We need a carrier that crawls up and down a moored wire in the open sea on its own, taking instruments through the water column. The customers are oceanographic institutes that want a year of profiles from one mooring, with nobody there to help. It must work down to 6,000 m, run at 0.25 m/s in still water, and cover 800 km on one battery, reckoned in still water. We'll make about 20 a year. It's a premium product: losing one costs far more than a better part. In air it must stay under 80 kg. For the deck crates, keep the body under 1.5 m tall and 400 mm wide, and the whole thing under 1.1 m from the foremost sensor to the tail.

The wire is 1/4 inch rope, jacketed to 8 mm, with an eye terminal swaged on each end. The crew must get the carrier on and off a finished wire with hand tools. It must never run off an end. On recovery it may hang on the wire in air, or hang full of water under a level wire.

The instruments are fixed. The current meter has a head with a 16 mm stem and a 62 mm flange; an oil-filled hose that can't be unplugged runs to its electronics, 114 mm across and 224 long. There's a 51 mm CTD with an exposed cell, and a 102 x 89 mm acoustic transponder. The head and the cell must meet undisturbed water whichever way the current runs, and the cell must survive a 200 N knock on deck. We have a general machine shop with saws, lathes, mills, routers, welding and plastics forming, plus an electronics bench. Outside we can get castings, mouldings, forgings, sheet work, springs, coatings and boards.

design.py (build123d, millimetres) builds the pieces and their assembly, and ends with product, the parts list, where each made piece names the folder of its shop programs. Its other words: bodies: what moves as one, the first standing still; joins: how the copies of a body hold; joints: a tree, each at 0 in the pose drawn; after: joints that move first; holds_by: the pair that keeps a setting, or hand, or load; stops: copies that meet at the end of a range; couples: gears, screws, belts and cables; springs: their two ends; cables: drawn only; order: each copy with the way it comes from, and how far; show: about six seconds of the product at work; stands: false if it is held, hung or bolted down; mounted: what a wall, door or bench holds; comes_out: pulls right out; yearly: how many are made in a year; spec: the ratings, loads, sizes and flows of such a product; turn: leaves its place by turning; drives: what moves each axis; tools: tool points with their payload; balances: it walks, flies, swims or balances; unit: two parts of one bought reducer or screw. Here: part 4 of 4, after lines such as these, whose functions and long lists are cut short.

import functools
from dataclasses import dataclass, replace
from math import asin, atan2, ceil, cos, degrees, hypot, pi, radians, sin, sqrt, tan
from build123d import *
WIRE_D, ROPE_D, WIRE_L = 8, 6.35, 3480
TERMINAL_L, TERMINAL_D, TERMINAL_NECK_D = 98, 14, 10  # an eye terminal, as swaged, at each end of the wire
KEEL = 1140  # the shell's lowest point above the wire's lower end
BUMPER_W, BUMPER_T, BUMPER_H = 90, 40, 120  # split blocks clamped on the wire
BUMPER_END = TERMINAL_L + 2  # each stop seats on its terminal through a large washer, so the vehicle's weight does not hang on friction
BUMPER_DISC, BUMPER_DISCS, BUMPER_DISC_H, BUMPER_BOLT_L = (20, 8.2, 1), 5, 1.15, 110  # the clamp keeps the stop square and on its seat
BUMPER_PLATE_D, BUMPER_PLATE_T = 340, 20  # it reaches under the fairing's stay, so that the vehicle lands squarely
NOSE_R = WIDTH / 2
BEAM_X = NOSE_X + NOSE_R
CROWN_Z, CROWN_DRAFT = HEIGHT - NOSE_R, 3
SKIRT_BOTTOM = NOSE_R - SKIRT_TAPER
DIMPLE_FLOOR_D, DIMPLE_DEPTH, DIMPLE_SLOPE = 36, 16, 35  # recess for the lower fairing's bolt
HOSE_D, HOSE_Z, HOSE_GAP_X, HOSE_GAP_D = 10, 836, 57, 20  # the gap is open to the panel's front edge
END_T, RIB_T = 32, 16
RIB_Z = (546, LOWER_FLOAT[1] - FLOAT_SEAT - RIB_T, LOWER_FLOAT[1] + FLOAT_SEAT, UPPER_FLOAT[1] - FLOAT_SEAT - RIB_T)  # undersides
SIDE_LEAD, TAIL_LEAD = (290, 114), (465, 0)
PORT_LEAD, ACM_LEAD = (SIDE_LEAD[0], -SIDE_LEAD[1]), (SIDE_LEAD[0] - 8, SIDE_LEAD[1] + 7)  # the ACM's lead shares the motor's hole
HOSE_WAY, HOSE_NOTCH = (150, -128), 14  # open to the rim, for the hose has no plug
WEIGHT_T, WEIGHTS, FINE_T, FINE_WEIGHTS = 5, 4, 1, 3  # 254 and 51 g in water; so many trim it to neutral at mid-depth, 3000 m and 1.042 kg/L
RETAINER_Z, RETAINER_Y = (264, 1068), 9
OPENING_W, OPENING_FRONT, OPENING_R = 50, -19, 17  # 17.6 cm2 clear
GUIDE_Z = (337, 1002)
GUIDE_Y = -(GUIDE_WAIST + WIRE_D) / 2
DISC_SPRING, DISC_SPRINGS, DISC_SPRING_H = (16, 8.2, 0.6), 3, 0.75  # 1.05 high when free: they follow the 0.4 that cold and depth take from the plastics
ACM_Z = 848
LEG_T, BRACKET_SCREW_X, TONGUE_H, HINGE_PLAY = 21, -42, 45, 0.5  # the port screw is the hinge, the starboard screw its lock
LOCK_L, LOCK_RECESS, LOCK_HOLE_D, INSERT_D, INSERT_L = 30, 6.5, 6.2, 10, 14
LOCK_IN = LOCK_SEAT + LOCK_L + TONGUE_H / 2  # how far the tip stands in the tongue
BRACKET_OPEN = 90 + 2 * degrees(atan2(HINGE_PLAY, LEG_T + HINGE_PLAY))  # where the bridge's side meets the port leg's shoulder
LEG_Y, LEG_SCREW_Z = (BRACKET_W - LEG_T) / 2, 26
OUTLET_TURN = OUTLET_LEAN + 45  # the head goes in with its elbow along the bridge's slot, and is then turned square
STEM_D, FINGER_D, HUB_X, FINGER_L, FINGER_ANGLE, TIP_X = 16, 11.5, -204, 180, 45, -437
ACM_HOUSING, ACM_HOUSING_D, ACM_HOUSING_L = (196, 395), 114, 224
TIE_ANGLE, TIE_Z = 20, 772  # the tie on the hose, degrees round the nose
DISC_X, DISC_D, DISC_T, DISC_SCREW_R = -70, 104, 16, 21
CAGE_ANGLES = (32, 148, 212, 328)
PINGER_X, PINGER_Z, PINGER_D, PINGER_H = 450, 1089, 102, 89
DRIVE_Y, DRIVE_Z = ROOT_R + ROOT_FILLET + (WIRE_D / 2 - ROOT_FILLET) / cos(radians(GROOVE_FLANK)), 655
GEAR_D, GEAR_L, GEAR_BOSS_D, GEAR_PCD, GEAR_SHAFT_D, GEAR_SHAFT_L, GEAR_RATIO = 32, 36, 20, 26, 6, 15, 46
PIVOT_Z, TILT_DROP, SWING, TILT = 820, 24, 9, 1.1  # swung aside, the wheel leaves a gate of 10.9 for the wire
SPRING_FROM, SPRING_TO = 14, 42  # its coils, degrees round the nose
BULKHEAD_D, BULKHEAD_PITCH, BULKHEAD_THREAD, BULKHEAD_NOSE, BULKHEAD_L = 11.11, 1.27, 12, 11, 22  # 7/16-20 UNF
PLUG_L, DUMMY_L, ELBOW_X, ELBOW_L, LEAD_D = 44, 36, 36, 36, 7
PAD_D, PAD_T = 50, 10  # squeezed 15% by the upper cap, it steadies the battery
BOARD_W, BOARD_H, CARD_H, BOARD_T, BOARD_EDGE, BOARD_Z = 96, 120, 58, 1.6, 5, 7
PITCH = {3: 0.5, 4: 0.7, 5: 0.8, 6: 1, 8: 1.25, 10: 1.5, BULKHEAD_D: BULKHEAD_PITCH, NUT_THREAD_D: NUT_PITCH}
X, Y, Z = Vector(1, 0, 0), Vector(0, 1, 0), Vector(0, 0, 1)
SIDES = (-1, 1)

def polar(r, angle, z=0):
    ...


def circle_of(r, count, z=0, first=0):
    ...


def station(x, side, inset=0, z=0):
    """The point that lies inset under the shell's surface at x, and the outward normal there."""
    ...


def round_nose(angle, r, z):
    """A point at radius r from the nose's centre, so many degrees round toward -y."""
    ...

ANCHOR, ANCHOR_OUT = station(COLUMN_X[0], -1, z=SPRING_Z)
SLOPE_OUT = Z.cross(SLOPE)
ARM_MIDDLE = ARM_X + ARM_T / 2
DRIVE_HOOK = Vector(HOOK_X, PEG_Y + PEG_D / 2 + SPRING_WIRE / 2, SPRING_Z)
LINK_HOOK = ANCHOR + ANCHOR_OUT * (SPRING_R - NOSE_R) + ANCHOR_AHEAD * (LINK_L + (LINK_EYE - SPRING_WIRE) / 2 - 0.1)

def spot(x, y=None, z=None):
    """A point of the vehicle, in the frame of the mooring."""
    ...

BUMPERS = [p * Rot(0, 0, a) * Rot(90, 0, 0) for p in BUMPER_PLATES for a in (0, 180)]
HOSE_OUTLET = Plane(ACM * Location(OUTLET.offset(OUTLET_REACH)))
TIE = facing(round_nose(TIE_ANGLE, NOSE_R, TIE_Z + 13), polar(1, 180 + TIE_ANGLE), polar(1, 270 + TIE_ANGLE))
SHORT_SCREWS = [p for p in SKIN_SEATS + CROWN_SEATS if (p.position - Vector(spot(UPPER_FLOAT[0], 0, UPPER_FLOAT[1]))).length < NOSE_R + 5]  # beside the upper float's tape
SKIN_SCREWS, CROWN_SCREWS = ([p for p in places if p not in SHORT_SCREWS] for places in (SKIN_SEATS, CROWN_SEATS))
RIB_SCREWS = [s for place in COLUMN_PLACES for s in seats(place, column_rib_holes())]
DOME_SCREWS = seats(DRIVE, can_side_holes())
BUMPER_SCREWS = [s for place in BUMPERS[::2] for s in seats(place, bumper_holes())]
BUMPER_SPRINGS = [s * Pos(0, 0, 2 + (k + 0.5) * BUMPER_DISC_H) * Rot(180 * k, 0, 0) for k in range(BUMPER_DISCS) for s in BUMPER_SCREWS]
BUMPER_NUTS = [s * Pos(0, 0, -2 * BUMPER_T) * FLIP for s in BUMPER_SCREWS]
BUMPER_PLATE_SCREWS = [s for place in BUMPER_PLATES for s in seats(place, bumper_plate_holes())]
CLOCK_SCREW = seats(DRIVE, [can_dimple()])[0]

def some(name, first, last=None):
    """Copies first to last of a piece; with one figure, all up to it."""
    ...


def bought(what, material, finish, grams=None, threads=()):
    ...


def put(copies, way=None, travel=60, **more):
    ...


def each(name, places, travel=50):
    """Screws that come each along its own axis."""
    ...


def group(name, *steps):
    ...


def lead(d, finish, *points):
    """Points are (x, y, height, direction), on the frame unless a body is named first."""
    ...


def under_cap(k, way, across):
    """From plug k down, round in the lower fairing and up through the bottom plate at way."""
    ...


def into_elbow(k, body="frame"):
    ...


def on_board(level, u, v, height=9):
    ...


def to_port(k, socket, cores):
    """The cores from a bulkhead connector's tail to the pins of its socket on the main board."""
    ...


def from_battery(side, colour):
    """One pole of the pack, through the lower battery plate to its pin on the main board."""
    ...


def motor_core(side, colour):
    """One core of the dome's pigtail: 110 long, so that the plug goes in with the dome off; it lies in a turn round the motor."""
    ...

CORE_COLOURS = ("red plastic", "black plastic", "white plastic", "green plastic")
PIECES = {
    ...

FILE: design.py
    "Battery pad": bought(f"self-adhesive rubber pad {PAD_D} x {PAD_T}, 20 Shore A", "silicone", "grey rubber", 21),
    "Battery pack": bought("primary lithium battery pack 10.8 V 240 Ah, 24 DD cells, with fuses, diodes and thermal protection", "lithium cells", "#d8d8d0 plastic", 5300),
}

ACM_HEAD = ["ACM sting-1", *some("ACM probe", 4), "ACM cone-1", "ACM sleeve-1"]
CTD_PARTS = ["CTD body-1", "CTD cell-1", "CTD pressure port-1", "CTD port cap-1"]
MOORING = [
    "Mooring wire-1", *some("Bumper half", 4), *some("Bumper washer", 16), *some("Bumper screw", 8), *some("Bumper nut", 8), *some("Bumper plate", 2), *some("Bumper plate screw", 8),
    *some("Bumper spring", len(BUMPER_SPRINGS)), *some("Wire terminal", 2), *some("Terminal washer", 2),
]
DRIVE_UNIT = [
    "Drive arm-1", "Clamp screw-1", "Clock screw-1", "Motor plug-1", "Motor can-1", "Motor dome-1", *some("Dome screw", 3), "Barrier-1", *some("Barrier screw", 4), *some("Motor seal", 2),
    *some("Back-up ring", 2), *some("Motor pillar", 3), "Motor mount-1", *some("Mount screw", 3), *some("Gearhead screw", 4), "Gearhead-1", "Motor-1", "Bearing carrier-1", *some("Carrier screw", 3),
    *some("Bearing outer ring", 2), "Wheel guard-1", *some("Guard screw", 2), "Spring peg-1", "Peg screw-1", "Peg nut-1", "Bulkhead connector-7", "Elbow plug-1", "Elbow sleeve-1",
]
DRIVE_WHEEL = [
    "Gearhead output-1", "Magnet cup-1", "Cup screw-1", "Dry magnet-1", "Wet magnet-1", "Magnet jacket-1", "Wheel shaft-1", *some("Bearing inner ring", 2), "Bearing spacer-1",
    "Shim-1", "Wheel hub-1", "Tyre-1", "Wheel cheek-1", *some("Cheek screw", 3), "Wheel washer-1", "Wheel screw-1",
]
MOVING = {
    "knuckle": ["Knuckle-1", "Tilt pin-1", "Knuckle screw-1"], "drive unit": DRIVE_UNIT, "armature": ["Armature-1"],
    "drive wheel": DRIVE_WHEEL,
    "bracket": ["Bracket bridge-1", "Bracket screw-1", "Lock insert-1", *ACM_HEAD, *some("Sting screw", 4)], "bracket lock": ["Lock screw-1"],
    "lower guide": ["Guide wheel-1"], "upper guide": ["Guide wheel-2"],
}


def rib_screws(k):
    return [put(f"Rib screw-{n + 1}", Plane(p).z_dir, 50) for n, p in enumerate(RIB_SCREWS) if n % len(RIB_Z) == k]


def lead_ties(first, last):
    """They go on open, and are drawn tight once the leads are in. The first tie screw is the hose's."""
    return [put(some("Lead tie", first, last), Z), put(some("Tie screw", first + 1, last + 1), Z)]


OFF_SLOPE = (SLOPE_OUT.X, 0, SLOPE_OUT.Y)
ORDER = [
    put("Bottom plate-1"),
    put("Stay bolt-1", Z), put("Weight bolt-1", Z, 110), *lead_ties(1, 4),
    put(some("Gusset", 2), Z), put(some("Gusset screw", 4), -Z),
    group("current meter electronics", put("ACM housing-1"), put("Bulkhead connector-9", Y), put(["Elbow plug-3", "Elbow sleeve-3"], Y)),
    put("@current meter electronics", OFF_SLOPE), put(some("Strap", 2), OFF_SLOPE, 90), put(some("Strap screw", 4), OFF_SLOPE),
    put(some("Column dowel", 4), Z), put([*some("Front column", 2), *some("Rear column", 2)], Z), put(some("Guide post", 4), -Z), put(some("Post screw", 4), -Z, 100),
    group("housing rib", put("Housing rib-1"), put("CTD collar-1", -Z), put(some("Collar screw", 2), Z)),
    put("@housing rib", Z, 650), *rib_screws(0), *lead_ties(5, 6),
    put("Drive rib-1", Z, 400), *rib_screws(1), *lead_ties(7, 7), put("Float cushion-1", Z, 400), put(["Glass float-1", "Float tape-1"], Z, 480),
    put("Middle rib-1", Z, 250), *rib_screws(2), *lead_ties(8, 8),
    put("Upper rib-1", Z, 100), *rib_screws(3), put("Transponder seat-1", Z), put("Float cushion-2", Z, 100), put(["Glass float-2", "Float tape-2"], Z, 200),
    put("Top plate-1", Z, 180), put(some("Column bolt", 4), Z),
    group("transponder", put("Transponder-1"), put("Bulkhead connector-6", -Z), put("Straight plug-5", -Z), put("Locking sleeve-6", -Z)),
    put("@transponder", Z, 130), put("Transponder screw-1", X), put("Float arch-1", Z, 150), put(some("Arch screw", 2), Z, 80),

    group("gearmotor", put(["Gearhead-1", "Gearhead output-1", "Motor-1", "Armature-1"]), put("Motor mount-1", -X), put(some("Gearhead screw", 4), -X),
          put("Magnet cup-1", -X), put("Cup screw-1", Y), put("Dry magnet-1", -X)),
    group("dome", put("Motor dome-1"), put("Motor seal-2", -X, 20), put("Back-up ring-2", -X, 20), put("Bulkhead connector-7", X), put(["Elbow plug-1", "Elbow sleeve-1"], X)),
    group("wet rotor", put("Wheel shaft-1"), put("Wet magnet-1", X), put("Magnet jacket-1", X)),
    group("wheel", put("Wheel hub-1"), put("Tyre-1", -X), put("Wheel cheek-1", -X), put(some("Cheek screw", 3), -X)),
    group("spindle", put("Bearing carrier-1"), put(["Bearing outer ring-2", "Bearing inner ring-2"], X), put("@wet rotor", X, 80), put("Bearing spacer-1", -X),
          put(["Bearing outer ring-1", "Bearing inner ring-1"], -X), put("Shim-1", -X)),
    group("drive", put("Barrier-1"), put("Motor seal-1", X), put("Back-up ring-1", X), put(some("Motor pillar", 3), X), put("@gearmotor", X), put(some("Mount screw", 3), X),
          put("Motor can-1", X, 150), put(some("Barrier screw", 4), -X), put("Motor plug-1", X, 20), put("@dome", X), *each("Dome screw", DOME_SCREWS),
          put("@spindle", -X), put(some("Carrier screw", 3), -X), put("@wheel", -X), put("Wheel washer-1", -X), put("Wheel screw-1", -X),
          put("Spring peg-1", -X), put("Peg screw-1", -X), put("Peg nut-1", X, 20)),
    group("arm", put("Drive arm-1"), put("Knuckle-1", Z), put("Tilt pin-1", -Y), put("Knuckle screw-1", X)),
    *(group(f"guide {k}", put(f"Guide axle-{k}"), put(f"Ball row-{2 * k}", -X), put(f"Guide wheel-{k}", -X), put(f"Ball row-{2 * k - 1}", -X),
            put(f"Guide dowel-{2 * k - 1}", -X), put(f"Guide cap-{k}", -X)) for k in (1, 2)),
    group("nose", put("Front plate-1"), put(["Guide dowel-2", "Guide dowel-4"], -X), put(["@guide 1"], -X), put(["@guide 2"], -X), put(some("Axle washer", 2), X),
          *(put([f"Disc spring-{k}", f"Disc spring-{k + DISC_SPRINGS}"], X) for k in range(1, DISC_SPRINGS + 1)), put(some("Axle bolt", 2), X, 90),
          put(some("Bracket leg", 2), -X), put(some("Leg screw", 4), X),
          put("Swing pin-1", X), put("@arm", X), put("Pivot block-1", X), put(some("Block screw", 2), X),
          put("@drive", -X, 240), put("Clock screw-1", Plane(CLOCK_SCREW).z_dir, 20), put("Clamp screw-1", -Z), put("Keeper-1", X, 160), put(some("Keeper screw", 2), X),
          put("Hose tie-1", Plane(TIE).z_dir), put("Tie screw-1", Plane(TIE).z_dir)),
    put(some("Plate dowel", 2), -X), put("@nose", -X, 230), put([*some("Plate screw", 12), *some("Short plate screw", 2)], -X),

    group("cage", put("Cage hub-1"), *(put(f"Cage rod-{k + 1}", (0, cos(radians(a)), sin(radians(a))), 20) for k, a in enumerate(CAGE_ANGLES)), put("Cage disc-1", X)),
    group("CTD", put(CTD_PARTS), put("Bulkhead connector-8", X), put("@cage", path=[[-DISC_T, 0, 0], [0, 0, DISC_D]]),
          put(some("Disc screw", 2), -X, 25)),  # a ball-ended driver passes the cell
    put("@CTD", -X, 240), put("Pinch screw-1", -Y), put(["Elbow plug-2", "Elbow sleeve-2"], X, 18),

    group("electronics", put("Lower cap-1"), put("Face seal-1", Z, 20), put("Bore seal-1", Z, 20), put([*some("Bulkhead connector", 5), "Relief valve-1"], -Z),
          put("Chassis-1", Z), put(some("Chassis screw", 3), Z), put(some("Board standoff", 6), X), put("Main board-1", X), put(some("Board screw", 5, 6), X),
          put(some("Stack standoff", 4), X), put("Processor board-1", X), put(some("Stack standoff", 5, 8), X), put("Storage board-1", X), put(some("Board screw", 4), X),
          put(some("Battery rod", 3), Z), put(some("Battery nut", 3), Z, 260), put("Battery plate-1", Z, 260), put(some("Deck screw", 4), Z),
          put("Battery pack-1", Z, 260), put("Battery plate-2", Z), put(some("Battery nut", 4, 6), Z), put("Battery pad-1", Z)),
    group("lid", put("Upper cap-1"), put("Face seal-2", -Z, 20), put("Bore seal-2", -Z, 20)),
    group("controller", put("Controller tube-1"), put("@lid", Z), put(some("Cap screw", 7, 12), Z), put("@electronics", -Z, 470), put(some("Cap screw", 6), -Z)),
    put("@controller", -Z, 520), put(some("Tube washer", 4), -Z), put(some("Tube screw", 4), -Z), put([*some("Straight plug", 4), "Dummy plug-1"], -Z), put(some("Locking sleeve", 5), -Z),

    put("Port panel-1", -Y, 200), put("Starboard panel-1", Y, 200), *each("Skin screw", SKIN_SCREWS),
    put("Upper fairing-1", Z, 180), *each("Fairing screw", CROWN_SCREWS), *each("Short skin screw", SHORT_SCREWS),
    *(put(name, ANCHOR_OUT) for name in ("Spring tab-1", "Anchor post-1", "Spring link-1", "Anchor screw-1")),
    put("Tension spring-1", polar(1, 180 + SPRING_TO), 40),
    *(put(name, -Z, 90) for name in (*some("Fine trim weight", FINE_WEIGHTS), *some("Trim weight", WEIGHTS), "Weight washer-1", "Weight nut-1")), put("Fairing stay-1", -Z),
    put("Lower fairing-1", -Z, 230), put("Fairing washer-1", -Z), put("Fairing bolt-1", -Z),

    put("Mooring wire-1", Z, WIRE_L),  # at sea it is laid in from the front, with guard and retainers off, the bracket open and the drive swung aside
    *(put(f"{name}-{k}", way, TERMINAL_L) for k, way in ((1, -Z), (2, Z)) for name in ("Terminal washer", "Wire terminal")),  # the rigger swages and proof-loads them ashore
    put("Wheel guard-1", -X), put(some("Guard screw", 2), -X), put(some("Retainer", 2), -X, 90), put(some("Retainer screw", 8), -X, 100),
    group("current meter head", put("Bracket bridge-1"), put("Lock insert-1", -Z, 30), put(ACM_HEAD, -X, turn={"at": spot(0, 0, ACM_Z), "axis": [1, 0, 0], "angle": OUTLET_TURN}),
          *(put(f"Sting screw-{k + 1}", path=[[-25, 0, 0], [0, p.X, p.Y]]) for k, p in enumerate(circle_of(150, 4)))),
    put("@current meter head", -X), put("Bracket screw-1", Z, 90), put("Lock screw-1", -Z, 45),
    *each("Bumper half", BUMPERS), *each("Bumper washer", BUMPER_SCREWS + BUMPER_NUTS), *each("Bumper spring", BUMPER_SCREWS * BUMPER_DISCS),
    *each("Bumper screw", BUMPER_SCREWS, BUMPER_BOLT_L + 10), *each("Bumper nut", BUMPER_NUTS),
    put(some("Bumper plate", 2), X, BUMPER_PLATE_D), *each("Bumper plate screw", BUMPER_PLATE_SCREWS),
]


def copies_in(steps):
    return [c for s in steps for c in (copies_in(s["steps"]) if "group" in s else s["put"]) if not c.startswith("@")]


FRAME = [c for c in copies_in(ORDER) if c not in MOORING and not any(c in body for body in MOVING.values())]
SLOPE_COS, SLOPE_SIN = cos(radians(DIMPLE_SLOPE)), sin(radians(DIMPLE_SLOPE))
RIM_ANGLE = asin((DIMPLE_FLOOR_D / 2 * SLOPE_COS - (SKIRT_BOTTOM - DIMPLE_DEPTH) * SLOPE_SIN) / SKIRT_BOTTOM) + radians(DIMPLE_SLOPE)  # of the dimple's rim, on which it lands
BUMPER_FACE = BUMPER_END + BUMPER_H + BUMPER_PLATE_T
TRAVEL_DOWN = BUMPER_FACE - KEEL - SKIRT_BOTTOM * (1 - cos(RIM_ANGLE))
TRAVEL_UP = WIRE_L - BUMPER_FACE - KEEL - CROWN_Z - sqrt(NOSE_R**2 - (BEAM_X - BUMPER_PLATE_D / 2) ** 2)
TRAVEL = [int(TRAVEL_DOWN * 10) / 10, int(TRAVEL_UP * 10) / 10]
DRIVE_AXIS = {"at": spot(0, DRIVE_Y, DRIVE_Z), "axis": [1, 0, 0]}
LOCK_TURNS = ceil(LOCK_IN / PITCH[6])  # until the lock screw's tip has left the tongue
SOCKETS = {"motor": (32, 9), "CTD": (-30, 9), "ACM": (16, 9), "transponder": (1, 9), "operator": (-13, 9), "battery": (36, 46)}  # on the main board
BUS_UP, BUS_CARD = (-39, 90), (39, 90)  # the ribbons' headers

product = {
    "name": "Wire-crawling moored ocean profiler",
    "yearly": 20,
    "pieces": PIECES,
    "bodies": {"mooring": MOORING, "frame": FRAME, **MOVING},
    # Wheel, cheek, cup, gearhead, knuckle and clock screws, the bracket's hinge screw, axle bolts, peg nut, battery rods and their nuts go on with thread-locking compound that is safe on plastics.
    "joins": [
        ["Bumper half-1", "Mooring wire-1", "clamp"], ["Bumper half-3", "Mooring wire-1", "clamp"], *([t, "Mooring wire-1", "crimp"] for t in some("Wire terminal", 2)),
        ["Drive arm-1", "Motor can-1", "clamp"], ["CTD collar-1", "CTD body-1", "clamp"], *([s, "ACM housing-1", "clamp"] for s in some("Strap", 2)),
        *([r, end, "weld"] for r in some("Cage rod", 4) for end in ("Cage hub-1", "Cage disc-1")),  # TIG
        ["CTD cell-1", "CTD body-1", "glue"], ["CTD pressure port-1", "CTD body-1", "glue"], ["CTD port cap-1", "CTD pressure port-1", "glue"],  # one sealed unit as sold
        ["Dry magnet-1", "Magnet cup-1", "glue"], ["Wet magnet-1", "Wheel shaft-1", "glue"],
        ["Magnet jacket-1", "Wet magnet-1", "glue"], ["Magnet jacket-1", "Wheel shaft-1", "press"],  # pressed home under vacuum on a metered dose of epoxy, which the seat keeps from the weld
        ["Magnet jacket-1", "Wheel shaft-1", "weld"],  # pulsed laser, little heat
        ["Dry magnet-1", "Wet magnet-1", "magnet"],  # they never touch: the field carries some 1.2 N m through the barrier's cup
        ["Tyre-1", "Wheel hub-1", "glue"],
        ["Battery pad-1", "Battery plate-2", "glue"], ["Motor plug-1", "Motor-1", "press"],
        ["Lock insert-1", "Bracket bridge-1", "press"],  # it is screwed in, and its keys are then driven into the thread; they are not drawn
        *([b, "Bearing carrier-1", "press"] for b in some("Bearing outer ring", 2)),
        *([p, b, "press"] for p, b in zip([*some("Straight plug", 4), "Dummy plug-1", "Straight plug-5", *some("Elbow plug", 3)], some("Bulkhead connector", 9))),
    ],
    "joints": [
        {"name": "travel", "type": "turn-slide", "on": "mooring", "moves": "frame", "at": spot(0, 0, DRIVE_Z), "axis": [0, 0, 1], "range": {"slide": TRAVEL, "turn": [-180, 180]}},
        {"name": "swing", "type": "hinge", "on": "frame", "moves": "knuckle", "at": spot(ARM_MIDDLE, 0, PIVOT_Z), "axis": [1, 0, 0], "range": [0, SWING]},
        {"name": "tilt", "type": "hinge", "on": "knuckle", "moves": "drive unit", "at": spot(ARM_MIDDLE, 0, PIVOT_Z - TILT_DROP), "axis": [0, 1, 0], "range": [-TILT, TILT], "after": {"swing": 5}},
        {"name": "drive wheel", "type": "hinge", "on": "drive unit", "moves": "drive wheel", **DRIVE_AXIS},
        {"name": "armature", "type": "hinge", "on": "drive unit", "moves": "armature", **DRIVE_AXIS},
        *({"name": name, "type": "hinge", "on": "frame", "moves": name, "at": spot(0, GUIDE_Y, z), "axis": [1, 0, 0]} for name, z in zip(("lower guide", "upper guide"), GUIDE_Z)),
        {"name": "bracket lock", "type": "screw", "on": "bracket", "moves": "bracket lock", "at": spot(BRACKET_SCREW_X, LEG_Y, ACM_Z), "axis": [0, 0, -1], "pitch": PITCH[6],
         "range": [0, 360 * LOCK_L / PITCH[6]], "comes_out": True},
        {"name": "bracket", "type": "hinge", "on": "frame", "moves": "bracket", "at": spot(BRACKET_SCREW_X, -LEG_Y, ACM_Z), "axis": [0, 0, 1], "range": [0, round(BRACKET_OPEN, 1)],
         "after": {"bracket lock": 360 * LOCK_TURNS}, "holds_by": ["Lock screw-1", "Bracket leg-2"]},
    ],
    "stops": [
        {"joint": "travel.slide", "at": TRAVEL[0], "between": ["Lower fairing-1", "Bumper plate-1"]},
        {"joint": "travel.slide", "at": TRAVEL[1], "between": ["Upper fairing-1", "Bumper plate-2"]},
        {"joint": "swing", "at": 0, "between": ["Tyre-1", "Mooring wire-1"]},
        {"joint": "swing", "at": SWING, "between": ["Drive arm-1", "Drive rib-1"]},
        {"joint": "bracket", "at": 0, "between": ["Bracket bridge-1", "Bracket leg-2"]},
        {"joint": "bracket", "at": round(BRACKET_OPEN, 1), "between": ["Bracket bridge-1", "Bracket leg-1"]},
    ],
    "couples": [
        {"follows": "travel.slide", "drive": "drive wheel", "friction": True, "between": ["Mooring wire-1", "Tyre-1"]},
        {"follows": "armature", "drive": "drive wheel", "ratio": GEAR_RATIO, "between": ["Armature-1", "Gearhead output-1"], "unit": True},
        {"follows": "lower guide", "drive": "travel.slide", "friction": True, "between": ["Guide wheel-1", "Mooring wire-1"]},
        {"follows": "upper guide", "drive": "travel.slide", "friction": True, "between": ["Guide wheel-2", "Mooring wire-1"]},
    ],

    "springs": [{"copy": "Tension spring-1", "from": ["frame", spot(LINK_HOOK)], "to": ["drive unit", spot(DRIVE_HOOK)]}],
    # The wire runs at a radius of 31.2, so the rating is 14.4 N there. The groove's flanks raise the spring's pinch to 59 N: the wet tyre (friction 0.3) holds 18 N and slips at half the peak.
    # Drag is 4 N at 0.25 m/s, up to 9 N in a current. The sea is squeezed more than the vehicle, which is 3.4 N heavy at the surface and 3.4 N light at 6000 m.
    # With 1.3 N of wheel friction the worst case is 13.7 N, or 0.43 N m. The speed holds for still water at mid-depth; near surface and bottom 500 are left, and the bridge's PWM trims both to 0.25 m/s. In air it cannot climb.
    "drives": [{"joint": "drive wheel", "by": ["Motor-1", "Armature-1"], "rated": 0.45, "peak": 1.1, "speed": 560}],
    "tools": [{"on": "ACM cone-1", "at": spot(TIP_X, 0, ACM_Z), "payload_kg": 0}],
    "balances": True,  # trimmed to neutral buoyancy, it swims along the wire
    # Rails: battery 10.8 V, 240 Ah, in three branches on the main board: motor, fused at 3 A; logic and instruments, 1 A, behind a diode and a reservoir; transponder, 62 mA.
    # Logic 3.3 V, 250 mA, from the main board's regulator; the flash card's supply starts softly. Profiling takes 0.24 A in all, good for 890 km; sleep 0.4 mA, half of it the transponder's.
    # Motor (0.74 N m/A at the wheel; running, it takes 0.23 A, which the PWM draws as 0.19 A from the battery; 0.61 A rated, limited to 1.5 A by way of the shunt): MOSFET bridge of 5 A with dead time and a shunt; main board J2, bulkhead 1, lead to the dome's elbow plug, pigtail.
    # CTD (20 mA, RS-232): switched 10.8 V and MAX3221, J3, bulkhead 2. ACM (15 mA, RS-232): switched 10.8 V and MAX3221, J4, bulkhead 3; its head hangs on the oil-filled hose.
    # Each of the two has 22 ohms and a resettable fuse of 50 mA in its feed. Transponder (0.2 mA listening, 11 mA after a reply): always fed, J5, bulkhead 4; its own cell outlasts a flat pack.
    # Operator's RS-232: J6, bulkhead 5 under its dummy plug. Ribbons join main, processor and storage boards.
    # There is no encoder, brake or stop button: the CTD's pressure gives the place, and the bridge shorts the motor whenever it is idle, as in sleep or after the watchdog's reset.
    "cables": [
        lead(LEAD_D, "black rubber", *under_cap(0, SIDE_LEAD, 40), (*SIDE_LEAD, RIB_Z[0] + RIB_T + 10, Z), (310, 135, 643, (-0.3, 0.3, 1)), (266, 138, 675, (-1, -0.4, 0.1)),
             *into_elbow(0, "drive unit")),  # a slack loop for the swing
        lead(LEAD_D, "black rubber", *under_cap(1, PORT_LEAD, 40), (*PORT_LEAD, 430, Z), (261, -126, 499, (-0.8, 0.6, 1)), *into_elbow(1)),
        lead(LEAD_D, "black rubber", *under_cap(2, ACM_LEAD, 52), *into_elbow(2)),
        lead(LEAD_D, "black rubber", *under_cap(3, TAIL_LEAD, 34), (*TAIL_LEAD, RIB_Z[0], Z), (*TAIL_LEAD, RIB_Z[2], Z), (*TAIL_LEAD, PINGER_Z - BULKHEAD_L, Z)),
        lead(HOSE_D, "#77751a rubber", ("bracket", *(HOSE_OUTLET.origin - Z * KEEL), HOSE_OUTLET.z_dir), ("bracket", -41, -11, 795, (0.45, 0, -0.9)), (-1, -26, 769, (0.8, -0.6, 0)),
             (*round_nose(TIE_ANGLE, NOSE_R + HOSE_D / 2 + 1.5, TIE_Z), polar(1, 270 + TIE_ANGLE)), (35, -92, 790, (0, -0.7, 0.8)),
             (*station(HOSE_GAP_X + 2, -1, 1, HOSE_Z)[0], (0.9, 0.2, 0.5)), (105, -99, 829, (0.7, -0.1, -0.6)), (*HOSE_WAY, RIB_Z[1] + RIB_T + 6, -Z), (*HOSE_WAY, RIB_Z[0] - 6, -Z),
             (ACM_HOUSING[0], -ACM_HOUSING_L / 2 - 16, ACM_HOUSING[1] + 30, -Z)),
        *to_port(0, "motor", 2), *to_port(1, "CTD", 4), *to_port(2, "ACM", 4), *to_port(3, "transponder", 2), *to_port(4, "operator", 3),
        *(from_battery(s, colour) for s, colour in zip(SIDES, CORE_COLOURS)),
        *(lead(1, "grey plastic", (*on_board(k, *bus), Y * s), (on_board(k + 1, *bus, 0)[0], s * (BOARD_W / 2 + 5), on_board(k, *bus)[2], X), (*on_board(k + 1, *bus), -Y * s))
          for k, bus, s in ((0, BUS_UP, -1), (1, BUS_CARD, 1))),
        *(motor_core(s, colour) for s, colour in zip(SIDES, CORE_COLOURS)),
    ],
    "order": ORDER,
    "show": [
        {"move": {"drive wheel": 900}, "seconds": 1.8, "steady": True},
        {"move": {"travel.turn": 50, "swing": 5}, "seconds": 0.8},
        {"move": {"tilt": TILT}, "seconds": 0.2},
        {"move": {"tilt": 0}, "seconds": 0.2},
        {"move": {"swing": 0}, "seconds": 0.3},
        {"move": {"drive wheel": -900, "travel.turn": -20}, "seconds": 3.6, "steady": True},
        {"move": {"drive wheel": 0, "travel.turn": 0}, "seconds": 1.8},
    ],
    "stands": False,
    "mounted": ["Mooring wire-1"],
    "spec": {
        "grams": 77200,  # 71 kg, and some 6.2 kg for the piece of mooring and its two bumpers
        "volts": 10.8, "watts": 2.7,
        "ip": 68,  # the housings are closed for the deep sea, and the shell floods
        "loads": [
            *({"on": r, "newtons": 770, "way": [-1, 0, 0], "at": spot(OPENING_FRONT, RETAINER_Y, z)} for r, z in zip(some("Retainer", 2), RETAINER_Z)),  # hanging full of water under a level wire
            {"on": "Bumper plate-1", "newtons": 770, "way": [0, 0, -1], "at": [BUMPER_PLATE_D / 2 - 10, 0, BUMPER_FACE]},  # resting on the lower stop, in air
            {"in": "Barrier-1", "bar": 600},  # the sea at 6000 m, which also presses on both housings
        ],
    },
}
